Hello,

We are a small firm that builds rescue and inspection equipment to order, mostly for nuclear site operators. They need people to work near damaged plant under more shielding than anyone can wear for long. Please design a powered exoskeleton suit: two driven legs and a body frame that carries the shielding. The arms stay free. We expect to build about 20 a year, each set up for one wearer.

**Load.** 60 kg of shielding, half on the chest and half on the back. We supply it. For training we hang one 20 kg barbell plate on each side: 375 mm across, 50 mm thick at the rim, 40 mm at the hub, 29 mm bore. The suit without this load should stay under 30 kg.

**Work.** Level walking, stairs and crouching, with the knee bending to at least 100 degrees and the hip to 90. The drives should carry the load on the level and help on stairs. The supply is 48 V, for 2.7 hours at a mean of 150 W. The suit must pass an 800 mm doorway.

**Wearers.** Hip to knee 410 to 460 mm, knee to ankle 370 to 400 mm, chest up to 260 mm deep, feet up to 260 mm. They wear coveralls and a respirator. Air blown into the coverall must be filtered to P3.

**Safety.** Rain and spray must not stop it. The wearer needs a stop button within reach. If power fails, the suit must not drop him, nor lock his legs: he has to walk out. He must get in and out without tools, and a helper must be able to take the load off by hand.

We have a general machine and fabrication shop, with regular suppliers for castings, mouldings, printed parts, sheet metal, springs, textiles, leatherwork, electronics and surface treatment.

Regards

**Design reasoning**

**What the load does to one leg**

1. **Weight.** Shielding and suit come to about 87 kg, or 850 N. In a step I take a quarter more, about 1.1 kN on one foot.
2. **Knee.** About 800 N stands above a loaded knee. With a 430 mm thigh and a 380 mm shank, the knee lies 70 mm off the line from hip to ankle at 20 degrees of bend, and 202 mm at 60. That asks for 56 and 161 N m.
3. **Sideways.** On one leg, pelvis and shielding hang 195 mm inboard of the hip, and the lifted leg 390 mm: 693 N x 0.195 m + 76 N x 0.39 m = 165 N m. I size for 190. The quarter more of a step makes 206, so the sideways sums below must be redone 8 per cent higher.

**Getting the weight past the wearer**

4. **Path.** A harness would put 589 N on his shoulders. Instead, a tube yoke stands on a pelvis frame, and rigid legs outside his own lead down to sole plates under his feet.
5. **Which axes to drive.** Hip and knee flexion do most of the lifting, so these four are driven. Hip turn, hip swing, ankle tilt and ankle flexion are free, so that he steers and balances.
6. **Standing on one leg.** A free hip swing would let the pelvis drop. The leg swings in freely for 11 degrees. Then a wing on the hip arm lies on a urethane block 48 x 23 mm, 23.5 mm from the pin: 190 / 0.0235 = 8.1 kN, or 7.3 MPa. No motor is needed for this.

**One power unit, four times**

7. **Rotary or linear.** A screw actuator on a 50 mm lever needs 2.2 kN for 110 N m. Over 121 degrees its lever halves at the ends, so it needs 4.5 kN there. A rotary unit on the axis gives the same torque throughout.
8. **Gear and motor.** A flat strain wave set, 100 to 1, gives 47 N m rated and 110 peak. The motor needs 47 / 100 / 0.64 = 0.73 N m, and 110 / 100 / 0.48 = 2.3 with a cold gear. The frameless 69 x 18 motor gives 0.9 and 2.6. At 300 degrees a second it turns at 5,000 rpm, of its 5,500.
9. **Knee on the level.** Loaded for half of each stride, 56 N m is 40 N m root mean square, under the rated 47.
10. **Output bearing.** A full-complement crossed roller bearing 70 x 86 x 8 sees about 204 N m and 1 kN: 1 + 2 x 204 / 77 = 6.3 kN, against 13.6 kN static.
11. **Width.** The barrel is 124 mm across, its cover 87 mm deep, and the driver board sits in a tail down the link. This keeps the width over the knees to 662 mm.

**Hip and links that bend sideways**

12. **Turn bearing.** 190 N m and the drive's 110 across it make 220 N m. On a 50 x 80 x 13 crossed roller bearing that is 2 x 220 / 64 + 0.44 = 7.3 kN, against 20.9.
13. **Links.** These are 7075-T6, milled. The thigh strut is 30 x 18 mm with a channel. The bending falls from about 204 N m at the hip's output to an estimated 80 at the knee. Where the strut leaves the hip frame that is about 137 N m on 1,040 mm³, or 130 MPa.
14. **Fit.** Struts slide in grooves in 10 mm steps: the thigh from 30 mm shorter to 40 longer, the shank from 20 shorter to 30 longer.
15. **Pelvis arms.** 20 mm plate follows the belt and runs tangent into the bearing boss, since a narrow neck there would gather stress. In 16 mm plate I estimate a peak near 200 MPa, close to what anodised 7075 bears in repeated loading. Arms that hold him up need more margin: 20 mm gives 200 x (16 / 20)² = 128 MPa, for about 0.3 kg more a pair.

**A yoke that opens**

16. **Entry.** A closed cage would have to go over his head. The chest frame slides forward off two spigots once four ball-lock pins are pulled. The same pins set the room between the liners to 254, 274 or 294 mm.
17. **Tube.** Titanium grade 2, 20 x 1.5 mm, TIG welded. 7075 doesn't fusion-weld reliably, and steel of this size weighs 1.7 times as much. If the waist tubes alone hold the chest load, each bears 184 N x 101 mm = 19 N m in a step, or 50 MPa.
18. **Load mounts.** Each plate hangs on a 28 mm peg behind a keeper and a thumb screw. Cords also draw the chest plate to its frame. Knots would delay a rescue, so each cord opens at a quick-release buckle on the plate's face.

**Power, stopping and air**

19. **Supply.** Two 48 V, 5 Ah packs hold 480 Wh; 150 W for 2.7 hours takes 405. Each feeds one leg through its own fuse and relay, so the packs are never in parallel.
20. **Loss of power.** A brake would lock his legs. Instead, a resistor across each leg's rail makes the motors damp the joints as the suit sinks. A release switch then ends the damping.
21. **Air.** A fan blows through a P3 filter into a port of the coverall. Slots all round the duct keep his back from closing it.
22. **Weather.** Lip seals and O-rings close the gears. Foam and EPDM strips close the covers, and grommets the leads.

**Making twenty a year**

- Housings, hubs, shafts and pegs: turned, then drilled or milled. Bearing seats are cut in one chucking where they must run true.
- Frames, arms, struts and bows: milled from plate or bar. Several are symmetrical and serve both legs.
- Covers, cuffs, caps and boxes: sintered PA12. Twenty suits don't repay moulds, and the curved skins need no draft.
- Yoke: bent tube, jig-drilled and welded in one jig.
- Shields, chassis, sole and foot plates: laser-cut, and bent where needed.
- Foam, rubber, webbing and leather: cut flat, then shaped, lasted, sewn or glued.
- Bought: gear sets, motors, bearings, bushes, packs, load cells, fan, filter, switches, pins and screws.

**Assembly and service**

1. Build hub, output bearing and gear housing; add flexspline and circular spline.
2. Close the motor, put the wave generator on its shaft, and join it to gear and link frame; add sensors and driver board.
3. Fit struts, seals, bows and output arms, then hatches, covers and cuffs.
4. Build shoes and ankles, and pin them to the shanks.
5. Build pelvis, control box and battery dock; hang both legs.
6. Fit controller and belt. Open the hatches and plug in one trunk cable a leg, with a free loop behind the knee.
7. Screw on the back frame, plug in its fan and close the control box. Slide on the chest frame and pin it. Hang the load last.

Each driver board comes out behind a hatch with its joint in place. Plugs and fuses lie behind the control box's lid.

**Check against the brief**

- 60 kg carried: met for a single load, missed for repeated steps. At the knee arm's lower screw, 101 N m on 650 mm³ is 155 MPa against a yield near 500, but the hole's notch about doubles that, past the 200 or so that repeated loading allows. The arm must grow from 10 mm to about 14. The pelvis arms need a fatigue test.
- Training plates: met; the rim clears the tubes by 2 mm.
- Under 30 kg: met. My sum of the pieces is about 26.8 kg with shield panels, to be weighed.
- Drives carry the load on the level: met by calculation at 20 degrees of knee bend.
- Help on stairs: met as help only. One loaded knee passes the 110 N m peak at about 40 degrees, and his own leg gives the rest.
- Crouching under load: missed. At 100 degrees each knee needs 400 N x 0.308 m = 123 N m, against 110 peak and 47 rated. It needs a stronger drive or a prop.
- Knee 100 degrees: met, 121, though the calf strap touches the thigh cuff near 117. Hip 90: met, 95. Beyond about 105 his thigh meets the waist tubes, and the drive could crush it there, so the hip arms' stops end its travel at 95. The clearance must be checked on each wearer's thigh.
- 48 V, 150 W, 2.7 hours: met by calculation until the packs fade to 405 / 480 = 84 per cent; the mean draw is to be tested.
- 800 mm doorway: met, about 675 mm from the hand controller to the right knee, with legs straight and guards down.
- Wearers: met. Thigh 400 to 470, shank 360 to 410, chest up to 294, shoe about 290 mm inside. There is one shoe size. Respirator: not shown; the collar tube passes 149 mm ahead of his head's axis, where his mask must be tried.
- P3 air: the filter is rated for it; leakage past its rim, flow and port are to be tested.
- Rain and spray: to be tested, once fan, switches and battery plugs have seals, which the model lacks.
- Stop within reach: met, just behind the right hip.
- Power failure: no brake locks him, but the torque to turn a dead gear must be had from its maker and set against his strength. Slow sinking is missed: at 60 degrees of bend 80 N m folds each knee at about 110 degrees a second against 3.3 ohms, even if the gear takes half. The resistance must come down, then be tested; at rest the damping holds nothing. Walking out is missed: to rise from 60 degrees of bend, each knee lacks 161 / 2 = 80 N m. Both mounts need a load release that he can work himself, and that frees the chest plate's cords too; how the load clears his feet has to be worked out, and he leaves unshielded.
- In and out without tools: met, once the chest load is off. Load off by hand: met; the four buckles of the chest plate's cords are opened first.
- 20 a year: met; no piece needs a mould.

The shields' rubber liners keep the screw heads off the wearer and stop next to no radiation. Protection comes from the load you hang.

Not yet in the model that follows:

- A load release that he can work himself: this holds up the design's release.
- Thicker knee arms.
- A stronger knee drive or a prop, for crouching under load.
- Damping resistors of lower resistance.
- Seals for fan, switches and battery plugs.

design.py (build123d, millimetres) builds the pieces and their assembly, and ends with product, the parts list, where each made piece names the folder of its shop programs. Its other words: bodies: what moves as one, the first standing still; joins: how the copies of a body hold; joints: a tree, each at 0 in the pose drawn; stops: copies that meet at the end of a range; couples: gears, screws, belts and cables; springs: their two ends; cables: drawn only; order: each copy with the way it comes from, and how far; show: about six seconds of the product at work; bends: pressed aside as the other moves; carries: the load of its use; yearly: how many are made in a year; spec: the ratings, loads, sizes and flows of such a product; drives: what moves each axis; tools: tool points with their payload; balances: it walks, flies, swims or balances. Part 1 of 5:

FILE: design.py
"""Powered exoskeleton suit for disaster work: two driven legs, a pelvis frame and a yoke that carries the shielding."""

import math
from functools import cache

from build123d import *


# ---------------------------------------------------------------- skeleton
# The wearer faces -x; his right side is +y.
LEFT, RIGHT = -1, 1
SIDES = {LEFT: "left", RIGHT: "right"}
HIP_Y = 195                 # middle to each hip's turning axis
SWING_UP = 78               # swing axis above the hip's flexion axis
THIGH, SHANK = 430, 380
TILT_UP = 70                # tilt axis above the ankle's flexion axis
ANKLE_Z = 130
FOOT_IN = 66                # ankle link to the middle of the shoe
SHIELDING_KG = 60           # what the yoke is rated to carry
RANGES = {"hip turn": (-15, 50), "hip swing": (-17, 16), "hip": (-20, 95), "knee": (0, 121), "ankle tilt": (-20, 20), "ankle": (-45, 45), "guard": (0, 90)}
STANCE = {LEFT: {"hip turn": 45, "hip swing": 11, "hip": 7, "knee": 23}, RIGHT: {"hip turn": 14, "hip swing": -5, "hip": 26}}

# ---------------------------------------------------------------- threads and fits
PITCH = {2: 0.4, 3: 0.5, 4: 0.7, 5: 0.8, 6: 1, 8: 1.25}
CLEAR = {3: 3.4, 4: 4.5, 5: 5.5, 6: 6.6, 8: 9}
SUNK_HEAD = 2.24            # ISO 10642 head, in diameters
DRILL_POINT = 118
PLAY, TIGHT = 0.04, 0.02    # off a pilot; out of the hole of a pressed pin
# Bearing seats are drawn at their nominal sizes and cut to k5 and K7; the outer rings of the rotor bearings slide in H7.
DOWEL_SLIP = 0.03           # in the piece that slides onto a pair of dowels
CLAMP_GAP = 0.15            # under each clamp of a crossed roller bearing, so that its screws load the ring
LEAD, BREAK = 0.5, 0.3      # chamfers
INSERT_D, INSERT_LONG = 5, 6  # M4 heat-set insert


def ring_of(circle, count, first=0):
    return at_angles(circle, [first + 360 * k / count for k in range(count)])


def at_angles(circle, angles):
    return [(circle / 2 * math.cos(math.radians(a)), circle / 2 * math.sin(math.radians(a))) for a in angles]


def pairs(*points):
    """Each point and its mirror image across the x axis."""
    return [(x, way * y) for x, y in points for way in (1, -1)]


# ---------------------------------------------------------------- power unit
# Its z runs outward along the joint's axis from the output face, its x down the tail.
RATIO = 100
ARM_T, ARM_HEAD, ARM_NECK, ARM_ROOT = 10, 106, 36, 48   # the knee arm widens from its tip to its head
ARM_RELIEF = (252, 36)                                  # the head is cut back from this angle to so many degrees short of the stop
HOUSING_D, HOUSING_PCD = 106, 96
OUTPUT_PILOT, OUTPUT_PCD, OUTPUT_SHOULDER = 42, 56, 74
CROSS_BORE, CROSS_D, CROSS_Z, CROSS_W = 70, 86, 5, 8    # crossed roller bearing 70 x 86 x 8
SEAL_D, SEAL_W = 82, 4
GEAR_Z = (6, 30)
RETAINER_Z = (0.5, GEAR_Z[0] - CLAMP_GAP)
SPLINE_D, SPLINE_PCD, SPLINE_Z = 85, 75, (25, 32)       # flat strain wave set, size 25
FLEX_PILOT, FLEX_PCD, FLEX_Z, FLEX_BOSS = 20, 30, 15, 2
FLEX_DOWEL, FLEX_DOWEL_SEAT = 3, 6
FLEX_DOWEL_HOLE = FLEX_DOWEL - TIGHT / 2
WAVE_Z = (25.7, 35)
ORING_CORD, ORING_ROOM = 1.5, (89, 1.15)
MOTOR_D, MOTOR_PCD, MOTOR_Z = 82, 75.5, (30, 70.5)
MOTOR_WALL_Z, MOTOR_BOSS = (35.5, 38), 30
# Both housings are cut back between their screws and pins, above the output bearing's seat and the frame's.
HOUSING_CORE, HOUSING_RIB, HOUSING_RIB_Z = 92, 11, 14
MOTOR_CORE, MOTOR_RIB = 74, 7
STATOR_D, STACK_Z, WINDING_Z = 69, (44.5, 62.5), (38.5, 68.5)  # frameless motor 69 x 18
ROTOR_D, ROTOR_BORE, ROTOR_Z = 41, 24, (43.5, 63.5)
ROTOR_LAND, SHAFT_WAIST = 4, 12                         # the rotor is bonded to a land at each end
BALL_BORE, BALL_D, BALL_W, BALL_Z = 15, 24, 5, (37, 65)  # bearings 6802
PRELOAD_GAP = 0.6
SHAFT_END, SHAFT_FLAT, SHAFT_BORE, SHAFT_Z = 12, 5, 5, (23, 78)
END_PLATE_Z = (69, 73)
THERMISTOR_AT, THERMISTOR_HOLE = (27, 0), 3             # the lead of the winding's thermistor
RING_D, RING_BORE, RING_Z = 20, 10, 74.5
ROD_D, ROD_FLAT, ROD_Z, ROD_FLAT_LONG = 4, 1.5, (5, 84), 5
ROD_SEAT = ROD_D + DOWEL_SLIP
SENSOR_POST, SENSOR_BOARD = 7, (26, 72)
SENSOR_POST_TAP, WELT_POST_TAP = 5, 7                   # depths of the hex spacers' threads
BOARD_T, BOARD_GAP = 1.6, 3
STOP_R, STOP_PIN, BUFFER_D, BUFFER_LONG = 48, 6, 12, 9
STOP_GUIDE = STOP_PIN + DOWEL_SLIP                      # the retainer backs the pin close to the buffer
DOWEL, MOTOR_LEAD_Z = 4, 64
MOTOR_SLOT, MOTOR_SLOT_Z = 6, 61                        # for the motor's lead, open to the housing's rim
LEAD_NOTCH, HOUSING_DOWEL_SEAT = 11, 9
HOUSING_TAP, RETAINER_TAP, MOTOR_TAP, STOP_SEAT = 10.5, 6, 7, 10  # depths
SPIGOT_D, SPIGOT_LONG = 37, 3                           # inside, and past the output face
# On one leg, suit and shielding bend the links sideways: in a step with 190 N m at the hip and 80 at the knee.
# Each frame's two flanks bear that at under 130 MPa, and run out in a slope round the motor.
FRAME_Z, FRAME_END, GROOVE_DEEP, FRAME_TAP = (38, 46), 232, 3, 8
FLANK_Z, FLANK_SLOPE, GROOVE_FROM = {"hip": 60, "knee": 49}, (6, 50), {"hip": 108, "knee": 132}
STRUT_W, STRUT_T, THIGH_STRUT_T, STRUT_STEP = 30, 16, 18, 10
THIGH_CHANNEL, SHANK_CHANNEL = (12, 10), (22, 7)
STRUT_Z = FRAME_Z[1] - GROOVE_DEEP
DRIVER_BOARD, DRIVER_X = (110, 46), 127
AMPLIFIER_BOARD, AMPLIFIER_X = (38, 41), 89
LEAD_WINDOW, LIGHT_WINDOW = (56, 70, 32), (140, 184, 18)  # from, to, width
# The frame's edge, and the well between its flanks: x, half width, corner radius
FRAME_EDGE = {"hip": [(20, 46), (78, 29, 40), (116, 28.5, 80), (156, 23.5, 80), (FRAME_END, 23.5, 3)], "knee": [(20, 46), (78, 28, 40), (FRAME_END, 25, 3)]}
FRAME_WELL = {"hip": [(0, 29), (48, 29, 30), (72, 21.5, 30), (110, 21.5, 60), (150, STRUT_W / 2, 60), (170, STRUT_W / 2)], "knee": [(0, 29), (46, 29, 6), (60, 10)]}
POCKET_R = 5.5
FLEX_ROOM, STATOR_LEDGE, WINDING_ROOM = 67, 67, 66.8
BALL_LEDGE, WASHER_LEDGE, BALL_SHOULDER, ROTOR_SHOULDER = 21, 19, 17.5, 27
THERMAL_PAD, THERMAL_PAD_X = (24, 28, 3.5), DRIVER_X - 27

OUTPUT_HOLES = ring_of(OUTPUT_PCD, 8, 22.5)
OUTPUT_DOWEL = ring_of(OUTPUT_PCD, 1, 180)
FLEX_HOLES, FLEX_DOWELS = ring_of(FLEX_PCD, 9), ring_of(35, 3, 20)
SPLINE_HOLES = ring_of(SPLINE_PCD, 12, 15)
HOUSING_HOLES = ring_of(HOUSING_PCD, 6, 30)
MOTOR_HOLES = ring_of(MOTOR_PCD, 4, 45)
HOUSING_DOWEL = ring_of(HOUSING_PCD, 1, 180)            # it sets the stop pin in line with the link
SENSOR_HOLES = pairs((0, 31.5))
STOP_HOLE = [(STOP_R, 0)]
CAP_HOLES = pairs((0, 36))
STRUT_SCREWS = [(195, 0), (225, 0)]
DRIVER_HOLES = pairs((-39, 19), (51, 19))
AMPLIFIER_HOLES = pairs((10, 17))
INNER_COVER_HOLES = pairs((62, 22), (206, 20))
BARREL_HOLES, TAIL_HOLES = at_angles(HOUSING_PCD, (120, 240)), pairs((218, 20))
HOLDER_HOLES, HOLDER_TAP = pairs((5.5 - SWING_UP, 18)), 8.5

# covers
BARREL_D, BARREL_Z, BARREL_EDGE = 124, (1, 88), 24
CAP_Z, CAP_EDGE = (-16, 0), 12
COVER_WALL, COVER_PART, COVER_SEAM = 2.2, 42, 0.8
TAIL = [(20, 54, 8, 80), (48, 46, 13, 76), (72, 38, 17, 72), (100, 35, 19, 70), (165, 33.5, 19, 70), (226, 31.5, 20, 69)]  # x, half width, z from, z to
TAIL_END, TAIL_EDGE, TAIL_FULL = 241, 6, 3.4
BOSS_D, BOSS_FLOOR, BOSS_WELL = 10, 3, 6.4
COVER_HOLE = 3.6                                        # ISO 273 coarse, for screws that stand far apart in a sintered shell
GROMMET_D, GROMMET_AT, GROMMET_Y = 10, (127, 30), 35    # x and z on the tail's rear edge
HATCH_X, SPOUT_D, GROMMET_WALL = 45, 17, 2.5
TRUNK_HOLE, SMALL_GROMMET = 16, (8, 4)                  # plugs pass through these holes; hole and wall
KEY_SEAT = 19
# The covers keep out rain and spray: an EPDM strip lies in each seam, and closed-cell foam round the gear, the strut and the bow.
STRIP_HALF, STRIP_LEG, STRIP_WEB, STRIP_PINCH = 3, 0.8, 1, 0.15  # H section
SEAL_T, BARREL_SEAL, BARREL_SEAL_Z = 8, (103.6, 122), 2
TAIL_MOUTH, TAIL_SEAL, SEAL_GRIP = 3.7, 2.5, 1.5        # in from the tail's skin; into the strut
TRUNK_PASS, FOOT_LEAD_PASS, ELECTRODE_PASS = (19, 32), (19, 35), 57.5  # through the tail's seal: to the rear and z; z in the strut's channel
BOW_GAP, BOW_SEAL_W, HOOD_Y = 4.5, 6, (14, 38)          # round the calf bow

# ---------------------------------------------------------------- struts and cuffs
THIGH_STRUT, THIGH_STEPS = (145, 365), (155, 11)        # from, to; first hole, count: 30 shorter to 40 longer
SHANK_STRUT_TOP, SHANK_STEPS = 158, (165, 9)            # 20 shorter to 30 longer
KNEE_ARM_LONG = 160
KNEE_ARM_SCREWS = [(-110, 0), (-74, 0)]
KNEE_ARM_DOWELS = [(-141, 0), (-92, 0)]
THIGH_CUFF = {"r": 73, "flat": 10, "wide": 66, "x": -150, "z": -107, "tape": (22, (-21, 21))}   # shell's outer radius, half flat, width; place on the knee arm; hook tapes' width and places
THIGH_CUFF_SCREWS = pairs((THIGH_CUFF["x"], 7))
CALF_CUFF = {"r": 68, "flat": 3, "wide": 70, "x": 128, "z": -57, "tape": (50, (0,))}
CUFF_WALL, LINER_T, STRAP_T, HOOK_T = 5, 5, 2, 1
THIGH_BOW_T, THIGH_BOW_DEEP, THIGH_BOW_ARC = 16, (11, 8, 4), 88  # deep at root, half way and tip
SHELL_ARC, LINER_ARC, STRAP_ARC = 100, 95, 122
BOW_T, BOW_DEEP, BOW_ARC, BOW_BAR, CALF_BOSS = 12, 11, 48, 6, 6
BOW_SEAT = CALF_CUFF["r"] + CALF_BOSS
BOW_ROOT_T, BOW_ROOT_DEEP, BOW_ROOT_FROM = 20, 14, 34   # the root passes the knee's whole torque
BOW_FOOT_SCREWS, BOW_Z = pairs((CALF_CUFF["x"], 19)), FLANK_Z["knee"]
BOW_SEAT_SCREWS, BOW_FOOT, STRAP_BAR_LONG = (-11, 11), 25, 70
CUFF_FLOOR, CUFF_WELL = 4, 10.5
# The electrodes stick on the skin, well above the cuff; each pair lies along its muscle's fibres. Down the thigh, and degrees from its outside to the front
ELECTRODE_D, ELECTRODE_T, ELECTRODE_PITCH = 20, 2.5, 22
MUSCLES = {"knee extensor": (185, 85), "hip flexor": (100, 110), "hip extensor": (20, -85), "knee flexor": (185, -85)}
REFERENCE_AT, SPLITTER_AT, SPLITTER = (160, 15), (215, 45), (22, 8)
THIGH_SKIN = (0.17, 0.125)                              # how the thigh's axis leans in, and its radius grows, above the cuff
TRUNK_D, ELECTRODE_LEAD_D, TIE_W, TIE_T = 6, 4, 4.6, 1.2
STRUT_TIE, KNEE_ARM_TIE = 259, 338
# Both trunks have the same slack at the knee, for a straight leg with the longest thigh; it stands further off the more bent knee.
KNEE_LOOP, KNEE_LOOP_X = {LEFT: 56, RIGHT: 72}, (62, 90)  # behind the barrel, and down the shank

# ---------------------------------------------------------------- free joints
SWING_PIN, SWING_BUSH, SWING_KNUCKLE = 10, 12, (10, 24, 10)   # knuckle: half height, half length, half thickness
SWING_WING, SWING_ROOT = 33, 4                          # reach of the hip arm's outer wing, and the radius under the wings
# The leg swings in freely for 11 degrees, until the shoe is 70 from the middle. The inner wing then lies flat on a urethane block,
# which carries the pelvis on one leg: 190 N m swing it 4 degrees further and squeeze the block by a seventh.
SWING_FREE, INNER_WING, WING_TOP = 11, 41, 9            # the wing's reach, and its face above the pin
SWING_CUSHION, SWING_CUSHION_Y = (48, 23, 12), -23.5
HIP_WEB, HIP_WEB_END = 3.5, -36                         # it thickens the arm's neck inboard
TILT_PIN, TILT_BUSH, TILT_KNUCKLE = 8, 10, 8            # knuckle: past the pin
TILT_STOP, TILT_STOP_LONG, TILT_WINDOW = 8, 45, 24      # a pin in the strut, in a round window of each ear
BUSH_FLANGE, END_PLAY = 1, 0.1
FORK_D, FORK_EAR, FORK_TOP = 88, (34, 12, 11), 30       # ear: outer face, half width, drop
FORK_CEILING = WING_TOP + SWING_CUSHION[2]
OUTER_LUG, OUTER_LUG_GAP, INNER_LUG = (26, 34), 6, 37   # the wings' stops
PELVIS_Z = 113                                          # underside of the pelvis, above the hip's flexion axis
TURN_BORE, TURN_D, TURN_W = 50, 80, 13                  # crossed roller bearing 50 x 80 x 13
TURN_Z = PELVIS_Z - SWING_UP - CLAMP_GAP
TURN_SHOULDER, TURN_LIP, FORK_BORE = 57, 72, 23
TURN_BOSS, TURN_PCD, TURN_RETAINER_T, TURN_CAP_T = 103, 91, 4, 5
TURN_FLAT, LOCK_ROOM = 48, 10                           # from the axis, beside the belt; round the tip of the waist's lock pin
TURN_TAP, TURN_CAP_TAP = 9.5, 12.5                      # depths
TURN_STOP_R, TURN_NOTCH = 38, 7
TURN_ANGLES = (-154, -102, -50, 50, 102, 154)
TURN_CAP_HOLES = ring_of(37, 4, 45)
TURN_MIDDLE = -90 - sum(RANGES["hip turn"]) / 2         # the stop lies inboard, where the standing leg leaves the retainer unloaded
LINK_HALF, LINK_EAR, LINK_FLOOR, LINK_STEP, LINK_Z = 24, 16, 11, 18, (-3, 10)
LINK_WIDE, LINK_END, LINK_RELIEF = 30, 16, 3.3
ANKLE_PIN, ANKLE_BUSH = 12, 14
TILT_CUSHION, CUSHION_SQUEEZE = (8, 16), 0.5            # urethane keeps the free joint from rattling
CRANK_R, CRANK_D, CRANK_LONG, CRANK_SLOT = 28, 10, 24, 11  # the pin that stops the ankle's flexion
# The spring runs ahead of the ankle's axis and lifts the toe with 0.6 N m, against the empty shoe's 0.35.
POST_AHEAD, POST_DOWN, POST_D, POST_NECK, POST_TOP = 20, 88, 6, 4, 22
SPRING_D, SPRING_WIRE, SPRING_COILS, SPRING_Z = 14, 1.8, 28, 18
SPRING_FREE = POST_DOWN + POST_NECK - 16                # inside its hooks
HEEL_T, HEEL_HEAD, HEEL_BASE, HEEL_TAP = 10, 38, 32, 14.5
HEEL_Z = LINK_Z[0] - BUSH_FLANGE - END_PLAY - HEEL_T
HEEL_SCREWS, HEEL_NECK, HEEL_WINDOW = (-22, 0, 22), 19, ((36, 0, 8), (70, 0, 14))
ANKLE_COVER_X, ANKLE_COVER_R, ANKLE_COVER_Z = (19, 100), 33, (-3, 28.5)
ANKLE_COVER_HOLES = pairs((28, 19))

FORK_STOP = SWING_WING * math.sin(math.radians(RANGES["hip swing"][1]))
WING_HIGH = {z: (WING_TOP + z * math.sin(math.radians(SWING_FREE))) / math.cos(math.radians(SWING_FREE)) for z in (SWING_KNUCKLE[2], -INNER_WING)}  # above the pin, at each end of the slope
INNER_STOP = Vector(INNER_WING, WING_HIGH[-INNER_WING]).rotate(Axis.Z, -RANGES["hip swing"][0]).Y
TILT_STOP_R = (TILT_WINDOW - TILT_STOP) / 2 / math.sin(math.radians(RANGES["ankle tilt"][1]))
TILT_WINDOW_X = -TILT_STOP_R * math.cos(math.radians(RANGES["ankle tilt"][1]))

# ---------------------------------------------------------------- shoe
# Its origin lies on the floor under the ankle.
SOLE = [(-163, 0, 58), (37, 0, 45)]                     # toe and heel circles
SOLE_TAB = (36, 96)                                     # it reaches past the line on which the leg's load comes down
BALL_X = -140                                           # the plates end here, so that the toe bends
OUTSOLE_T, PLATE_T, MIDSOLE_T, DECK_T, INSOLE_T = 6, 4, 16, 3, 4
MIDSOLE_Z = OUTSOLE_T + PLATE_T
DECK_Z = MIDSOLE_Z + MIDSOLE_T
MIDSOLE_TOP = DECK_Z + DECK_T
DECK = [(BALL_X + 40, 0, 40), (40, 0, 30)]              # the foot plate
SOLE_WELL, SOLE_ROOM = 10, (-128, 58, -20, 20, 14)      # for screw heads; for cells, board and leads
CELL_D, CELL_AT = 25, [(-112, 0), (42, 0)]
FOOT_BOARD, FOOT_BOARD_X, FOOT_HOLES = (50, 30), -45, [(-18, 0), (18, 0)]
FOOT_LEAD_X, FOOT_LEAD_D = 39, 4
WELT_SCREWS, WELT_POST_HOLE = pairs((63, 25), (25, 36.5), (-15, 39), (-55, 42)), 6.5  # they tie the welt to the sole plate
UPPER = [(48, -218, 55, 79, 42), (60, -213, 53, 78, 42), (71, -200, 50, 77, 42), (82, -172, 45, 76, 42), (95, -145, 42, 74, 42),
         (114, -126, 42, 71, 42), (137, -104, 42, 68, 42), (162, -79, 42, 67, 42), (196, -64, 42, 67, 42)]  # z, toe, its radius, heel, its radius
UPPER_WALL, FLAP_WALL, SHOE_SEAM_X = 2, 1.5, -56
BUCKLE_AT, BUCKLE = (-46, 122), (12, 26, 2.5)
# Each leather panel: x from and to, z from and to, its inner face above the upper's skin, thickness. The throat lies open between vamp and collar.
PANELS = {"Shoe upper": (SHOE_SEAM_X, 100, MIDSOLE_TOP, 156, -UPPER_WALL, UPPER_WALL), "Shoe vamp": (-230, SHOE_SEAM_X, MIDSOLE_TOP, 114, -UPPER_WALL, UPPER_WALL),
          "Shoe tongue": (-230, -44, 106, 182, -UPPER_WALL - FLAP_WALL, FLAP_WALL), "Toe cap": (-230, -158, 52, 100, 0, FLAP_WALL), "Instep flap": (-230, -36, 105, 138, 0, FLAP_WALL)}
BUMPER_T, BUMPER_W, BUMPER_ARC = 2, 12, 80

# ---------------------------------------------------------------- pelvis
# Heights count from the hips' flexion axis.
PELVIS_T, PELVIS_W = 20, 44
PELVIS_BEND, PELVIS_SLANT = (85, 120), 48                                   # the arm's inner and outer radius, and the angle at which its outer edge runs to the boss
BACK_X, FRONT_X, YOKE_Y = 138, -155, 92
BRIDGE_Z, BRIDGE_T, BRIDGE_HALF = PELVIS_Z + PELVIS_T, 18, 106
BRIDGE_SCREWS = [(BACK_X, 14), (BACK_X, 58)]
BRIDGE_DOWELS = [(BACK_X - 12, 30), (BACK_X + 12, 44)]
FINGER_HALF, BRIDGE_DOWEL, BRIDGE_TAP, BRIDGE_SIDE_SCREWS = 9, 6, 10.5, (-40, 40)
CHASSIS_SCREWS = (-72, -30, 30, 72)
POD, POD_AT, POD_SCREWS, POD_LEAD_Z = (40, 38), (74, 164), [(-13, 13), (13, -13)], 16  # the stop button, at the right hand
BELT_T, BELT_Z = 3, (98, 152)
BELT_PATH = [56, (87, 90), 22, (137, 80)]               # from the middle of the back: flats, and bends as (inner radius, angle)
BELT_X = BACK_X - PELVIS_W / 2
BELT_FRONT = BELT_X - 2 * BELT_T - BELT_PATH[1][0] - BELT_PATH[2] - BELT_PATH[3][0]
PAD_T, PAD_PATH = 10, [56, (74 + BELT_T, 70)]
GROIN_T, GROIN_PATH, GROIN_Z = 4, [6, (140, 72)], (-115, 132)
GROIN_EDGE = [(50, -115, 18), (62, -50, 120), (108, 22, 60), (116, 86, 14), (166, 100, 12), (166, 132, 8)]  # along the cloth, height, corner radius

CHASSIS_T, CHASSIS_PATH, CHASSIS_TOP, CHASSIS_HALF = 3, [105, (4, 90), 59], 172, 112
CHASSIS_X = BACK_X + PELVIS_W / 2
CHASSIS_LOW = CHASSIS_TOP - CHASSIS_PATH[0] - CHASSIS_PATH[1][0] - CHASSIS_T
BOX_DEEP, BOX_WALL, BOX_EDGE = 63, GROMMET_WALL, 12
BOX_FLOOR, BOX_WELL, BOX_POST, CLINCH_HOLE = 5, 8.5, 13, 5.4
BOX_SCREWS = [(y, z) for y in (-102, 102) for z in (76, 162)]
STANDOFF_HOLE, STOP_BUTTON_HOLE, ROCKER_HOLE = 4.2, 16.2, (19.2, 12.9)
LID, LID_T, LID_WINDOW, LID_SCREWS = (166, 102), (5, 2), (140, 72), pairs((-45, 46), (45, 46))
GASKET_W, GASKET_T, GASKET_GROOVE = 4, 3, 2
BUZZER_AT, VENT_HOLE, VENT_D, VENT_T = (40, 20), 10, 16, 0.3
MAIN_BOARD, MAIN_Z, MAIN_POST, MAIN_HOLES = (140, 84), 116, 8, pairs((-65, 37), (65, 37))
SWITCH_AT, TRUNK_OUT, CORD_OUT, TOP_OUT = (204, 140), (198, 100), (206, 118), (190, 66)  # on each flank, and on top
DAMPER, DAMPER_LUG, DAMPER_PITCH, DAMPER_LONG = (49, 14.2, 14.8), (9.5, 28, 2.5), (39.7, 21.4), 70  # 50 W resistor in an aluminium case: body; lugs; holes; over its tags
DAMPER_Y, DAMPER_Z, CUTOUT = 92, 119, (20, 7.5, 4)
PACK, PACK_X, PACK_Y, PACK_Z = (76, 154, 50), 217, 46, 31.5   # thirteen 21700 cells in two rows
DOCK_WALL, DOCK_HALF, DOCK_PLAY, PACK_SCREW_Y = 3, 140, 0.8, 128
DOCK_FLARE, DOCK_COLLAR, DOCK_KEY = (3, 6), (2, 8), (3, 5)   # high and long; the key's height and width
LATCH_T, LATCH_W, LATCH_BOSS, LATCH_HOOK, LATCH_PLAY, LATCH_SLIDE = 2, 30, 6, 20, 0.4, 7
DOCK_SCREWS, DOCK_WINDOW = pairs((190, 34), (214, 34)), (200, 26, 40)
PLUG, PLUG_POLES = (8, 16, 16), 7.2                     # XT60

# ---------------------------------------------------------------- yoke, shields, weight plates
ARCH_D, ARCH_WALL, ARCH_BEND, ARCH_TOP = 20, 1.5, 60, 574
ARCH_PLUG = (3, 8, 17.8)                                    # its head, its shank and the size over its ribs
WAIST_Z, WAIST_PLAN, WAIST_SLOPE, WAIST_LONG = 190, 45, 35, 110
FOOT_W, FOOT_SOCKET, FOOT_TAB, FOOT_PIN = 28, 12, 8, 55
# Posts, spigots and sleeves pass over the points of his shoulders, and nothing stands within 160 of his head's axis.
HEAD_ROOM, POST_TOP_Z, POST_SHOULDER_X = 160, 565, 78       # the post's two bends
SPLIT_X, SLEEVE_LONG, YOKE_SPIGOT_BORE, YOKE_SPIGOT_X = 10, 68, 14, (-64, 40)
YOKE_SPIGOT_D = ARCH_D - 2 * ARCH_WALL - 0.3
LOCK_PIN, LOCK_HOLE, LOCK_X, PIN_PULL, CHEST_STEPS = 6, 6.2, -14, 40, (0, 20, 40)
PLUG_WELD, PLUG_WELD_X, PIN_ROOM = 6, 27, 34
PLUG_PILOT, PLUG_SINK, PLUG_BODY, PLUG_SPIGOT = 14, 8, 10, 10
PLUG_SEAT, PLUG_TAP, FOOT_BORE = PLUG_PILOT + 0.5, 11, ARCH_D + 0.5
HOOP_D, HOOP_WALL, HOOP_BEND = 12, 1.5, 30
COLLAR_Z, COLLAR_OUT, SHOULDER_Y, SHOULDER_Z, SHOULDER_X = 558, 122, 190, 630, (-72, 22)
SHOULDER_BOLTS, SHOULDER_HOLE = (-46, 13), 4.3
SLEEVE_Y = SHOULDER_Y - (HOOP_D + ARCH_D) / 2
COLLAR_SLEEVE = (16, 60)
RAIL_Z, RAIL_Y, RAIL_X, RAIL_BEND = 240, 170, 250, 36
CROSS_T, CROSS_SIZE, CROSS_SCREW, TIE_PLATE_W = 4, (2 * YOKE_Y + 14, 40), 55, 18
CHEST_Z, BACK_Z, UPPER_CROSS_Z = 292, 370, 505
WEIGHT_D, WEIGHT_T, IRON_D, IRON_T, WEIGHT_BORE, RIM_IN = 375, 50, 345, 40, 29, 305
PEG_D, PEG_BASE, PEG_STAND, KEEPER_D, KEEPER_T = 28, 40, 27, 48, 5   # standard 28 mm bar
PEG_TAP = 18.5
LASHING_D, CORD_BUCKLE, CORD_BUCKLE_R = 5, (46, 28, 9), 122  # the buckles lie on the chest plate's face, in a helper's reach
SHIELD_T, SHIELD_PATH, SHIELD_CORNER = 1.5, [88, (40, 50), 12], 8
SHIELD_LINER_T, FLANK_LONG, FLANK_TOP = 4, 62, 400
PEG_HEAD_HOLE, SCREW_HEAD_HOLE = 16, 12
CHEST_SHIELD_Z, BACK_SHIELD_Z = (206, 545), (154, 545)
FAN, FAN_T, FAN_PITCH, FAN_BORE, FAN_Z, FAN_GUARD_T = 80, 15, 71.5, 76, 202, 1.6  # 80 mm fan
FILTER, DUCT_D, DUCT_FLANGE, DUCT_FACE = (80, 10), 86, (92, 4), 2
DUCT_SLOTS, DUCT_PLENUM, DUCT_GROOVE, DUCT_PAD_T = (8, 22), 6, (6.5, 9.5, 1.2), 3  # count and width; depth; from, to, depth
VITAL, VITAL_AT, VITAL_WORN = (26, 34, 7), (66, 208), (-122, -60, 340)  # pulse and temperature sensor; its lead's hole; its place on the chest
FAN_HOLES = pairs((-FAN_PITCH / 2, FAN_PITCH / 2), (FAN_PITCH / 2, FAN_PITCH / 2))

# Sockets on the boards, in each board's own x and y
DRIVER_SOCKETS = {"motor": (-55, -1), "sensor": (-55, 15), "amplifier": (-55, -15), "trunk": (GROMMET_AT[0] - DRIVER_X + 3, 18), "trunk on": (55, 7), "foot": (55, -8)}
SENSOR_SOCKETS, AMPLIFIER_SOCKETS = {"lead": (13, -18), "thermistor": (13, 18)}, {"lead": (-19, 0), "electrodes": (19, 0)}
FOOT_SOCKETS = {"lead": (25, 9), "heel": (25, -9), "toe": (-25, -9)}
MAIN_SOCKETS = {"battery": (14, -32), "trunk": (58, -20), "damper": (58, -6), "stop": (58, 10), "release": (58, 24), "switch": (-58, 24), "controller": (-58, 10), "fan": (40, 34), "vital": (-40, 34)}
TRUNK_PEG, TRUNK_PEG_BACK = 3, 4.8  # Molex Micro-Fit 3.0 side-entry socket, from its mouth

# shoulder caps and upper-arm guards
GUARD_AT, GUARD_OUT, GUARD_BACK = (-22, 124, 620), 20, 8
GUARD_R, GUARD_WALL, GUARD_LONG, GUARD_OPEN = 100, 3, (204, 226), -12
GUARD_REAR = 35                                            # the wall ends so many degrees short of the rear
CAP_R, CAP_SKIRT, CAP_HIGH, CAP_OPEN = 103, 22, 30, -8
HINGE_Y, HINGE_R, HINGE_PIN, HINGE_HALF = 106, 5.5, 4, (14, 24)
HINGE_PLAY, HINGE_TURN = 0.4, 45                           # the hinge lies half way to the front, so the arm lifts the guard forward or sideways
HINGE_GAP, HINGE_HEEL, HINGE_RIB = 8, 13, 22               # half the room for the spring; reach of the stop, and of its rib down the guard
# Behind the hinge both walls thicken inward: the cap's as far as its front saddle, the guard's under the heels' ribs.
HINGE_WALL, GUARD_RUN_OUT = 6, 56
CAP_BACKING, GUARD_BACKING = (-40, 16), (-20, 11)          # degrees from the hinge, to the rear and to the front
HINGE_COIL, HINGE_WIRE, HINGE_LEGS = (7, 14), 1.1, ((-2.6, 9), (-5.6, -16))  # the spring that lays the guard on the arm
SADDLE_D, SADDLE_SEAT, SADDLE_WELL = 16, 12, 8.5
FRONT_RELIEF = [(-20, -44), (26, -40, 20), (62, 2), (-20, 2)]  # for the collar tube

# hand controller on the left hip
REMOTE, REMOTE_EDGE, REMOTE_WALL, REMOTE_PART = (146, 50, 24), 9, 2, 6
REMOTE_AT, REMOTE_LEAN, REMOTE_TURN = (-44, -62, 108), 8, 7
REMOTE_SCREWS, REMOTE_MAGNETS = [(-62, 0), (50, 0)], [(6, 0), (34, 0)]
KEYPAD, KEYPAD_X, KEYS = (58, 38, 0.8), -36, (3, 2)
MAGNET_D, MAGNET_T, MAGNET_PLAY = 10, 3, 0.4
REMOTE_PEGS, REMOTE_PEG, REMOTE_PEG_PLAY = [(-3, 12), (43, -12)], (8, 3.5), 0.6  # they take shear and twist off the magnets
REMOTE_LEAD, KEYPAD_TAIL = (10, 14), KEYPAD_X + 20      # y and z of the lead, x of the slot
HOLDER_POST, HOLDER_FOOT, HOLDER_Z, HOLDER_SEAT = (10, 24), (46, 5), (92, 98), (-10, 50, -19, 19)

UP, DOWN = (0, 0, 1), (0, 0, -1)


# ================================================================ sketching helpers
def rounded_edges(corners, radii, closed):
    """Lines and arcs through corners, each rounded by its radius."""
    points, ends = [Vector(c) for c in corners], []
    for k, (p, r) in enumerate(zip(points, radii)):
        if not r or not closed and k in (0, len(points) - 1):
            ends.append((p, None, p))
            continue
        a, b = (points[k - 1] - p).normalized(), (points[(k + 1) % len(points)] - p).normalized()
        half = math.acos(a.dot(b)) / 2
        ends.append((p + a * (r / math.tan(half)), p + (a + b).normalized() * (r / math.sin(half) - r), p + b * (r / math.tan(half))))
    edges = []
    for k, (start, middle, end) in enumerate(ends):
        if middle is not None:
            edges.append(Edge.make_three_point_arc(start, middle, end))
        if (closed or k < len(ends) - 1) and (ends[(k + 1) % len(ends)][0] - end).length > 1e-6:
            edges.append(Edge.make_line(end, ends[(k + 1) % len(ends)][0]))
    return edges


def flat_face(edges):
    face = Face(Wire(edges))
    return face if face.normal_at().Z > 0 else -face


def outline(*corners):
    """A sketch through corners (x, y) or (x, y, radius)."""
    return flat_face(rounded_edges([c[:2] for c in corners], [c[2] if len(c) > 2 else 0 for c in corners], True))


def both_sides(*corners):
    """Corners above the x axis, followed by their mirror images."""
    return [*corners, *((c[0], -c[1], *c[2:]) for c in reversed(corners))]


def chamfered(corners):
    """The points of a turned section from corners (diameter, z) or (diameter, z, chamfer)."""
    points = []
    for k, (d, z, *size) in enumerate(corners):
        for other in (corners[k - 1], corners[(k + 1) % len(corners)]) if size else ():
            far = math.hypot((other[0] - d) / 2, other[1] - z)
            points.append((d + (other[0] - d) * size[0] / far, z + (other[1] - z) * size[0] / far))
        if not size:
            points.append((d, z))
    return points


def turned(corners):
    """The half section of a turned piece, to be revolved about z."""
    return Plane.XZ * outline(*((d / 2, z) for d, z in chamfered(corners)))


def sleeve(bore, d, z0, z1, edge=0):
    """Corners of a plain ring."""
    size = (edge,) if edge else ()
    return [(bore, z0, *size * bool(bore)), (d, z0, *size), (d, z1, *size), (bore, z1, *size * bool(bore))]


def egg(first, second, less=0):
    """A sketch round two circles (x, y, radius) on the x axis."""
    (a, _, r), (b, _, s) = first, second
    r, s = r - less, s - less
    lean = (r - s) / (b - a)
    p, q = [(a + r * lean, way * r * math.sqrt(1 - lean**2)) for way in (1, -1)], [(b + s * lean, way * s * math.sqrt(1 - lean**2)) for way in (1, -1)]
    return flat_face([Edge.make_three_point_arc(p[0], (a - r, 0), p[1]), Edge.make_line(p[1], q[1]), Edge.make_three_point_arc(q[1], (b + s, 0), q[0]), Edge.make_line(q[0], p[0])])


def sheet_section(path, t, mirrored=True):
    """The section of a bent sheet. Its outer face starts at the origin along x, and it bends toward y."""
    def line(depth):
        at, heading, edges = Vector(0, depth), 0, []
        for step in path:
            along = Vector(1, 0).rotate(Axis.Z, heading)
            if isinstance(step, tuple):
                centre = at + along.rotate(Axis.Z, 90) * (step[0] + t - depth)
                middle, end = (centre + (at - centre).rotate(Axis.Z, step[1] * f) for f in (0.5, 1))
                edges.append(Edge.make_three_point_arc(at, middle, end))
                heading += step[1]
            else:
                end = at + along * step
                edges.append(Edge.make_line(at if edges or not mirrored else (-step, depth), end))
            at = end
        return edges, at

    (outer, a), (inner, b) = line(0), line(t)
    half = [*outer[1:], Edge.make_line(a, b), *inner[1:]]
    rest = [e.mirror(Plane.YZ) for e in half] if mirrored else [Edge.make_line((0, 0), (0, t))]
    return flat_face([outer[0], *half, inner[0], *rest])


def sector(r0, r1, a0, a1):
    """A sketch of part of a ring."""
    (p, m, q), (u, n, v) = (at_angles(2 * r, (a0, (a0 + a1) / 2, a1)) for r in (r0, r1))
    return flat_face([Edge.make_three_point_arc(p, m, q), Edge.make_line(q, v), Edge.make_three_point_arc(v, n, u), Edge.make_line(u, p)])


def even(rows, count):
    """Rows at even steps, on curves that pass through the given ones and never overshoot them."""
    steps = [math.hypot(b[0] - a[0], max(abs(v - u) for u, v in zip(a[1:], b[1:]))) for a, b in zip(rows, rows[1:])]
    rates = [[(v - u) / h for u, v in zip(a, b)] for a, b, h in zip(rows, rows[1:], steps)]
    slopes = [rates[0], *([2 * p * q / (p + q) if p * q > 0 else 0 for p, q in zip(a, b)] for a, b in zip(rates, rates[1:])), rates[-1]]
    out = []
    for i in range(count):
        s, k = i * sum(steps) / (count - 1), 0
        while k < len(steps) - 1 and s > steps[k]:
            s, k = s - steps[k], k + 1
        t, h = s / steps[k], steps[k]
        out.append([(1 + 2 * t) * (1 - t) ** 2 * a + t * (1 - t) ** 2 * h * p + t * t * (3 - 2 * t) * b + t * t * (t - 1) * h * q
                    for a, b, p, q in zip(rows[k], rows[k + 1], slopes[k], slopes[k + 1])])
    return out


def oval(x, half, z0, z1):
    """A full oval across x."""
    points = []
    for c, s in ring_of(2, 24, -90):
        far = (abs(c) ** TAIL_FULL + abs(s) ** TAIL_FULL) ** (-1 / TAIL_FULL)
        points.append(Vector(x, half * c * far, (z0 + z1) / 2 + (z1 - z0) / 2 * s * far))
    return Wire([Edge.make_spline(points, periodic=True, parameters=list(range(25)))])


# ================================================================ feature helpers, used inside BuildPart
def on(z, points):
    return [(x, y, z) for x, y in points]


def moved(points, dx):
    return [(x + dx, y) for x, y in points]


def pad(sketch, z0, z1, mode=Mode.ADD, plane=Plane.XY):
    extrude(plane.offset(z0) * sketch, z1 - z0, dir=plane.z_dir, mode=mode)


def pocket(sketch, z0, z1, plane=Plane.XY):
    pad(sketch, z0, z1, Mode.SUBTRACT, plane)


def rounds(points, way, corners, mode):
    """A turned feature at each point, with its z along way."""
    feature = Solid.revolve(turned(corners), 360, Axis.Z)
    add([Plane(p, z_dir=way).location * feature for p in points], mode=mode)


def bosses(points, way, d, high):
    rounds(points, way, sleeve(0, d, 0, high), Mode.ADD)


def holes(points, way, d, depth, lead=0):
    """Plain holes from these points along way; lead chamfers both mouths."""
    wall = [(d + 2 * lead, 0), (d, lead), (d, depth - lead), (d + 2 * lead, depth)] if lead else [(d, 0), (d, depth)]
    rounds(points, way, [(0, 0), *wall, (0, depth)], Mode.SUBTRACT)


def blind(points, way, d, depth, pilot, further):
    """Blind holes whose pilot drill goes on past the tap or the reamer."""
    tip = pilot / 2 / math.tan(math.radians(DRILL_POINT / 2))
    rounds(points, way, [(0, 0), (d, 0), (d, depth), (pilot, depth), (pilot, depth + further), (0, depth + further + tip)], Mode.SUBTRACT)


def tap_drill(m):
    return round(m - PITCH[m] + 0.01, 1)


def tapped(points, way, m, depth):
    blind(points, way, m, depth, tap_drill(m), 3 * PITCH[m])


def countersunk(points, way, m, depth):
    head = SUNK_HEAD * m
    rounds(points, way, [(0, 0), (head, 0), (CLEAR[m], (head - CLEAR[m]) / 2), (CLEAR[m], depth), (0, depth)], Mode.SUBTRACT)


def insert_holes(points, way):
    holes(points, way, INSERT_D, INSERT_LONG + 1.5)


def rectangle(x0, x1, y0, y1, r=0):
    return outline((x0, y0, r), (x1, y0, r), (x1, y1, r), (x0, y1, r))


def centred(long, wide, r=0):
    return rectangle(-long / 2, long / 2, -wide / 2, wide / 2, r)


def disc(d, x=0, y=0):
    return Pos(x, y) * Face(Wire.make_circle(d / 2))

def tube(corners, bend, d, wall):
    path = Wire(rounded_edges(corners, [bend] * len(corners), False))
    start = Plane(corners[0], z_dir=Vector(corners[1]) - Vector(corners[0]))
    sweep(start * Face(Wire.make_circle(d / 2), [Wire.make_circle(d / 2 - wall)]), path)


def handed(side, about=Plane.XZ):
    """Pieces are drawn for the right side; the left one is the mirror image."""
    if side == LEFT:
        mirror(about=about, mode=Mode.REPLACE)


# ================================================================ power unit, made pieces
CROSS_TOP = CROSS_Z + CROSS_W
ORING_FLOOR = GEAR_Z[1] - ORING_ROOM[1]
GEAR_HOUSING = [(CROSS_D, GEAR_Z[0], LEAD), (HOUSING_D, GEAR_Z[0], LEAD), (HOUSING_D, GEAR_Z[1], LEAD), (ORING_ROOM[0], GEAR_Z[1]), (ORING_ROOM[0], ORING_FLOOR),
                (SPLINE_D, ORING_FLOOR, BREAK), (SPLINE_D, SPLINE_Z[0]), (FLEX_ROOM, SPLINE_Z[0], BREAK), (FLEX_ROOM, FLEX_Z + 1, BREAK), (SEAL_D, FLEX_Z + 1), (SEAL_D, CROSS_TOP), (CROSS_D, CROSS_TOP)]


def between_ribs(core, rib, places):
    """A sketch of the room round a core that has a rib at each place."""
    with BuildSketch() as s:
        Circle(core / 2)
        with Locations(*places):
            Circle(rib / 2)
        fillet([v for v in s.vertices() if abs(math.hypot(v.X, v.Y) - core / 2) < 0.01 and min(math.dist((v.X, v.Y), at) for at in places) < rib], POCKET_R)
    return disc(core + 2 * rib) - s.sketch.face()


def make_gear_housing():
    with BuildPart() as p:
        revolve(turned(GEAR_HOUSING), Axis.Z)
        pocket(between_ribs(HOUSING_CORE, HOUSING_RIB, HOUSING_HOLES + HOUSING_DOWEL + STOP_HOLE), HOUSING_RIB_Z, GEAR_Z[1])
        holes(on(SPLINE_Z[0], SPLINE_HOLES), DOWN, 3, SPLINE_Z[0] - FLEX_Z)
        tapped(on(GEAR_Z[1], HOUSING_HOLES), DOWN, 4, HOUSING_TAP)
        tapped(on(GEAR_Z[0], HOUSING_HOLES), UP, 3, RETAINER_TAP)
        blind(on(GEAR_Z[0], STOP_HOLE), UP, STOP_PIN - TIGHT, STOP_SEAT, STOP_PIN - 0.2, 1)
        blind(on(GEAR_Z[1], HOUSING_DOWEL), DOWN, DOWEL - TIGHT, HOUSING_DOWEL_SEAT, DOWEL - 0.2, 1)
    return p.part


RETAINER = [(SEAL_D, RETAINER_Z[0], LEAD), (HOUSING_D, RETAINER_Z[0], LEAD), (HOUSING_D, RETAINER_Z[1], LEAD), (CROSS_D, RETAINER_Z[1], BREAK), (CROSS_D, CROSS_Z), (SEAL_D, CROSS_Z)]


def make_bearing_retainer():
    thick = RETAINER_Z[1] - RETAINER_Z[0]
    with BuildPart() as p:
        revolve(turned(RETAINER), Axis.Z)
        countersunk(on(RETAINER_Z[0], HOUSING_HOLES), UP, 3, thick)
        holes(on(RETAINER_Z[0], STOP_HOLE), UP, STOP_GUIDE, thick)
    return p.part


OUTPUT_HUB = [(0, CROSS_Z), (SPIGOT_D, CROSS_Z), (SPIGOT_D, -SPIGOT_LONG, BREAK), (OUTPUT_PILOT - PLAY, -SPIGOT_LONG, LEAD), (OUTPUT_PILOT - PLAY, CROSS_Z + CLAMP_GAP),
              (CROSS_BORE, CROSS_Z + CLAMP_GAP, LEAD), (CROSS_BORE, CROSS_TOP), (OUTPUT_SHOULDER, CROSS_TOP), (OUTPUT_SHOULDER, FLEX_Z, BREAK), (FLEX_PILOT - PLAY, FLEX_Z), (FLEX_PILOT - PLAY, FLEX_Z + FLEX_BOSS, BREAK), (0, FLEX_Z + FLEX_BOSS)]


def make_output_hub():
    with BuildPart() as p:
        revolve(turned(OUTPUT_HUB), Axis.Z)
        holes(on(FLEX_Z, FLEX_HOLES + OUTPUT_HOLES), DOWN, 5, FLEX_Z - CROSS_Z)
        holes(on(FLEX_Z, OUTPUT_DOWEL), DOWN, DOWEL - TIGHT, FLEX_Z - CROSS_Z)
        blind(on(FLEX_Z, FLEX_DOWELS), DOWN, FLEX_DOWEL_HOLE, FLEX_DOWEL_SEAT, FLEX_DOWEL - 0.2, 1)
        holes([(0, 0, CROSS_Z)], UP, ROD_SEAT, FLEX_Z + FLEX_BOSS - CROSS_Z)
    return p.part


OUTPUT_FLANGE = sleeve(OUTPUT_PILOT, OUTPUT_SHOULDER, 0, CROSS_Z, LEAD)


def make_output_flange():
    with BuildPart() as p:
        revolve(turned(OUTPUT_FLANGE), Axis.Z)
        holes(on(0, OUTPUT_HOLES), UP, CLEAR[5], CROSS_Z)
        holes(on(0, OUTPUT_DOWEL), UP, DOWEL + 0.2, CROSS_Z)
    return p.part


BOSS_TOP = BALL_Z[0] + BALL_W
MOTOR_HOUSING = [(SPLINE_D, MOTOR_Z[0], BREAK), (HOUSING_D, MOTOR_Z[0], LEAD), (HOUSING_D, FRAME_Z[0], LEAD), (MOTOR_D - PLAY, FRAME_Z[0]), (MOTOR_D - PLAY, MOTOR_Z[1], LEAD),
                 (STATOR_D + PLAY, MOTOR_Z[1], LEAD), (STATOR_D + PLAY, STACK_Z[0]), (STATOR_LEDGE, STACK_Z[0]), (STATOR_LEDGE, BOSS_TOP), (BALL_D, BOSS_TOP, BREAK), (BALL_D, BALL_Z[0]), (BALL_LEDGE, BALL_Z[0]),
                 (BALL_LEDGE, MOTOR_WALL_Z[0]), (MOTOR_D, MOTOR_WALL_Z[0]), (MOTOR_D, SPLINE_Z[1] + BREAK), (SPLINE_D, SPLINE_Z[1] + BREAK)]


def make_motor_housing():
    with BuildPart() as p:
        revolve(turned(MOTOR_HOUSING), Axis.Z)
        revolve(turned(sleeve(MOTOR_BOSS, WINDING_ROOM, MOTOR_WALL_Z[1], BOSS_TOP)), Axis.Z, mode=Mode.SUBTRACT)  # room for the winding
        pocket(between_ribs(HOUSING_CORE, HOUSING_RIB, HOUSING_HOLES + HOUSING_DOWEL), MOTOR_Z[0], FRAME_Z[0])
        pocket(between_ribs(MOTOR_CORE, MOTOR_RIB, MOTOR_HOLES), FRAME_Z[1], MOTOR_Z[1])
        holes(on(FRAME_Z[0], HOUSING_HOLES), DOWN, CLEAR[4], FRAME_Z[0] - MOTOR_Z[0])
        holes(on(FRAME_Z[0], HOUSING_DOWEL), DOWN, DOWEL + 0.1, FRAME_Z[0] - MOTOR_Z[0])
        tapped(on(MOTOR_Z[1], MOTOR_HOLES), DOWN, 3, MOTOR_TAP)
        pocket(rectangle(MOTOR_BOSS / 2 + 5, MOTOR_D, -MOTOR_SLOT / 2, MOTOR_SLOT / 2), MOTOR_SLOT_Z, MOTOR_Z[1])  # the stator goes in with its lead in this slot
    return p.part


BALL_FLOOR = BALL_Z[1] + BALL_W + PRELOAD_GAP
END_PLATE = [(BALL_D, BALL_Z[1] - LEAD, BREAK), (MOTOR_BOSS, BALL_Z[1] - LEAD, BREAK), (MOTOR_BOSS, END_PLATE_Z[0]), (STATOR_D, END_PLATE_Z[0], BREAK), (STATOR_D, MOTOR_Z[1]),
             (MOTOR_D - PLAY, MOTOR_Z[1], BREAK), (MOTOR_D - PLAY, END_PLATE_Z[1], BREAK), (WASHER_LEDGE, END_PLATE_Z[1], BREAK), (WASHER_LEDGE, BALL_FLOOR), (BALL_D, BALL_FLOOR)]


def make_motor_end_plate():
    with BuildPart() as p:
        revolve(turned(END_PLATE), Axis.Z)
        holes(on(END_PLATE_Z[1], MOTOR_HOLES), DOWN, CLEAR[3], END_PLATE_Z[1] - MOTOR_Z[1])
        holes(on(END_PLATE_Z[1], SENSOR_HOLES), DOWN, 3, END_PLATE_Z[1] - END_PLATE_Z[0])
        holes(on(END_PLATE_Z[1], [THERMISTOR_AT]), DOWN, THERMISTOR_HOLE, END_PLATE_Z[1] - END_PLATE_Z[0])
    return p.part


CLIP_GROOVE = (9, 1.15)  # DIN 6799 9
SHAFT_STEP = BALL_Z[1] + BALL_W + 1
ROTOR_SHAFT = [(SHAFT_BORE, SHAFT_Z[0]), (SHAFT_END - TIGHT, SHAFT_Z[0], BREAK), (SHAFT_END - TIGHT, WAVE_Z[1]), (BALL_BORE, WAVE_Z[1], BREAK), (BALL_BORE, BOSS_TOP), (BALL_SHOULDER, BOSS_TOP),
               (BALL_SHOULDER, BOSS_TOP + LEAD), (ROTOR_SHOULDER, BOSS_TOP + LEAD), (ROTOR_SHOULDER, ROTOR_Z[0]), (ROTOR_BORE - PLAY, ROTOR_Z[0]), (ROTOR_BORE - PLAY, ROTOR_Z[1], BREAK), (BALL_SHOULDER, ROTOR_Z[1]), (BALL_SHOULDER, BALL_Z[1]),
               (BALL_BORE, BALL_Z[1]), (BALL_BORE, SHAFT_STEP, BREAK), (SHAFT_END - TIGHT, SHAFT_STEP), (SHAFT_END - TIGHT, RING_Z, BREAK), (RING_BORE - PLAY, RING_Z),
               (RING_BORE - PLAY, SHAFT_Z[1], BREAK), (SHAFT_BORE, SHAFT_Z[1])]
SHAFT_FLAT_END = WAVE_Z[1] - 1
SHAFT_WAIST_Z = (ROTOR_Z[0] + ROTOR_LAND, ROTOR_Z[1] - ROTOR_LAND)


def make_rotor_shaft():
    with BuildPart() as p:
        revolve(turned(ROTOR_SHAFT), Axis.Z)
        revolve(turned(sleeve(SHAFT_WAIST, ROTOR_BORE, *SHAFT_WAIST_Z)), Axis.Z, mode=Mode.SUBTRACT)
        revolve(turned(sleeve(CLIP_GROOVE[0], SHAFT_END, WAVE_Z[0] - CLIP_GROOVE[1], WAVE_Z[0])), Axis.Z, mode=Mode.SUBTRACT)
        pocket(rectangle(SHAFT_FLAT, SHAFT_END, -SHAFT_END, SHAFT_END), SHAFT_Z[0], SHAFT_FLAT_END)  # it drives the wave generator
    return p.part


SENSOR_ROD = sleeve(0, ROD_D, *ROD_Z, BREAK)


def make_sensor_rod():
    with BuildPart() as p:
        revolve(turned(SENSOR_ROD), Axis.Z)
        pocket(rectangle(ROD_FLAT, ROD_D, -ROD_D, ROD_D), ROD_Z[1] - ROD_FLAT_LONG, ROD_Z[1])
    return p.part


def frame_sketch(edge):
    with BuildSketch() as s:
        Circle(HOUSING_D / 2)
        add(outline(*both_sides(*edge)))
        fillet([v for v in s.vertices() if 0 < v.X < HOUSING_D / 2], 12)
    return s.sketch.face()


FRAME_TAPS = moved(DRIVER_HOLES, DRIVER_X) + INNER_COVER_HOLES


def frame_plate(kind):
    (z0, z1), top, (foot, crest) = FRAME_Z, FLANK_Z[kind], FLANK_SLOPE
    pad(frame_sketch(FRAME_EDGE[kind]), z0, top)
    pocket(outline((-HOUSING_D, z1), (foot, z1), (crest, top), (-HOUSING_D, top)), -HOUSING_D, HOUSING_D, Plane.XZ)
    pocket(outline(*both_sides(*FRAME_WELL[kind])), z1, top)
    pocket(rectangle(GROOVE_FROM[kind], FRAME_END + 10, -STRUT_W / 2, STRUT_W / 2, POCKET_R), STRUT_Z, top)
    for x0, x1, wide in (LEAD_WINDOW, LIGHT_WINDOW):
        pocket(rectangle(x0, x1, -wide / 2, wide / 2, POCKET_R), z0, top)
    rounds([(0, 0, z0)], UP, [(0, 0), (MOTOR_D + 2 * LEAD, 0), (MOTOR_D, LEAD), (MOTOR_D, top - z0), (0, top - z0)], Mode.SUBTRACT)
    holes([(MOTOR_D / 2, 0, z0)], UP, LEAD_NOTCH, z1 - z0)  # the motor's lead lies here while the frame slides down the housing
    holes(on(z0, HOUSING_HOLES), UP, CLEAR[4], z1 - z0)
    holes(on(z0, HOUSING_DOWEL), UP, DOWEL + 0.1, z1 - z0)
    holes(on(z0, STRUT_SCREWS), UP, CLEAR[6], z1 - z0)
    holes(on(z0, BARREL_HOLES), UP, 3, z1 - z0)
    tapped(on(z0, FRAME_TAPS), UP, 3, FRAME_TAP)  # blind, so that the flanks' tops stay whole
    tapped(on(top, TAIL_HOLES), DOWN, 3, FRAME_TAP)


def make_link_frame():
    """The knee unit's frame."""
    with BuildPart() as p:
        frame_plate("knee")
        holes(on(FRAME_Z[0], BOW_FOOT_SCREWS), UP, 5, BOW_Z - FRAME_Z[0])
    return p.part


def make_hip_frame():
    with BuildPart() as p:
        frame_plate("hip")
        holes(on(FRAME_Z[0], moved(AMPLIFIER_HOLES, AMPLIFIER_X)), UP, 3, FRAME_Z[1] - FRAME_Z[0])
    return p.part


def arm_sketch(neck, travel):
    """An output arm: head, neck, and the notch whose ends stop the buffer."""
    floor, wide = STOP_R - BUFFER_D / 2 - LEAD, BUFFER_D / 2
    relief = sector(floor + POCKET_R, ARM_HEAD, ARM_RELIEF[0], 360 + travel[0] - ARM_RELIEF[1])
    with BuildSketch() as s:
        Circle(ARM_HEAD / 2)
        add(outline(*both_sides(*neck)))
        fillet([v for v in s.vertices() if -ARM_HEAD / 2 < v.X < -ARM_HEAD / 4], 14)
        add(sector(floor, ARM_HEAD, *travel), mode=Mode.SUBTRACT)
        for angle, way in zip(travel, (-1, 1)):
            add(Rot(0, 0, angle) * outline((floor, 0), (ARM_HEAD, 0), (ARM_HEAD, way * wide), (floor, way * wide, wide - LEAD)), mode=Mode.SUBTRACT)
        add(flat_face(relief.outer_wire().offset_2d(POCKET_R).edges()), mode=Mode.SUBTRACT)
    return s.sketch.face()


def output_holes():
    holes([(0, 0, -ARM_T / 2)], UP, OUTPUT_PILOT, ARM_T, LEAD)
    holes(on(-ARM_T / 2, OUTPUT_HOLES), UP, CLEAR[5], ARM_T)
    holes(on(-ARM_T / 2, OUTPUT_DOWEL), UP, DOWEL + 0.1, ARM_T)
    holes(on(-ARM_T / 2, CAP_HOLES), UP, 3, ARM_T)


def make_hip_arm(side):
    """Its inner wing bears on the fork's cushion, and both on its stops. The left one carries the controller's holder."""
    high, long, thick = SWING_KNUCKLE
    under, face = high - SWING_UP, ARM_T / 2
    past = HIP_WEB_END + HIP_WEB + 1
    head = [(-SWING_UP - WING_HIGH[thick], thick), (-SWING_UP, thick), (-SWING_UP, SWING_WING), (under, SWING_WING), (under, face, SWING_ROOT), (past, face),
            (past, -face), (HIP_WEB_END, -face, HIP_WEB - LEAD), (HIP_WEB_END, -face - HIP_WEB), (under, -face - HIP_WEB, SWING_ROOT), (under, -INNER_WING),
            (-SWING_UP - WING_HIGH[-INNER_WING], -INNER_WING)]
    with BuildPart() as p:
        pad(arm_sketch([(0, long), (-SWING_UP, long)], RANGES["hip"]), -face, face)
        pad(outline(*head), -long, long, plane=Plane.XZ)
        output_holes()
        if side == LEFT:
            tapped(on(SWING_WING, HOLDER_HOLES), DOWN, 4, HOLDER_TAP)
        holes([(-SWING_UP, -long, 0)], (0, 1, 0), SWING_BUSH, 2 * long, BREAK)
        handed(side)
    return p.part


def knee_arm_wide(x):
    """So far from the knee's axis."""
    return ARM_ROOT + (ARM_NECK - ARM_ROOT) * (x - ARM_HEAD / 2) / (KNEE_ARM_LONG - ARM_HEAD / 2)


def make_knee_arm():
    """Turned over, it serves the other leg."""
    with BuildPart() as p:
        pad(arm_sketch([(0, knee_arm_wide(0) / 2), (-KNEE_ARM_LONG, ARM_NECK / 2, 5)], RANGES["knee"]), -ARM_T / 2, ARM_T / 2)
        output_holes()
        holes(on(-ARM_T / 2, KNEE_ARM_SCREWS), UP, CLEAR[6], ARM_T)
        holes(on(-ARM_T / 2, KNEE_ARM_DOWELS), UP, DOWEL + DOWEL_SLIP, ARM_T)
        holes(on(-ARM_T / 2, THIGH_CUFF_SCREWS), UP, 5, ARM_T)
    return p.part


def step_holes(steps):
    return [(steps[0] + k * STRUT_STEP, 0) for k in range(steps[1])]


def strut(x0, x1, thick, channel, channel_end, steps):
    """A channel that slides in the link frame's groove, with a row of holes to set the leg's length."""
    pad(rectangle(x0, x1, -(STRUT_W - 2 * PLAY) / 2, (STRUT_W - 2 * PLAY) / 2), -thick / 2, thick / 2)
    pocket(rectangle(x0 - 10, channel_end, -channel[0] / 2, channel[0] / 2, POCKET_R), thick / 2 - channel[1], thick / 2)
    holes(on(-thick / 2, step_holes(steps)), UP, 6, thick)


def make_thigh_strut():
    with BuildPart() as p:
        strut(*THIGH_STRUT, THIGH_STRUT_T, THIGH_CHANNEL, THIGH_STRUT[1] + 10, THIGH_STEPS)
        holes(on(-THIGH_STRUT_T / 2, moved(KNEE_ARM_SCREWS, THIGH)), UP, 6, THIGH_STRUT_T)
        holes(on(-THIGH_STRUT_T / 2, moved(KNEE_ARM_DOWELS, THIGH)), UP, DOWEL - TIGHT, THIGH_STRUT_T)
    return p.part
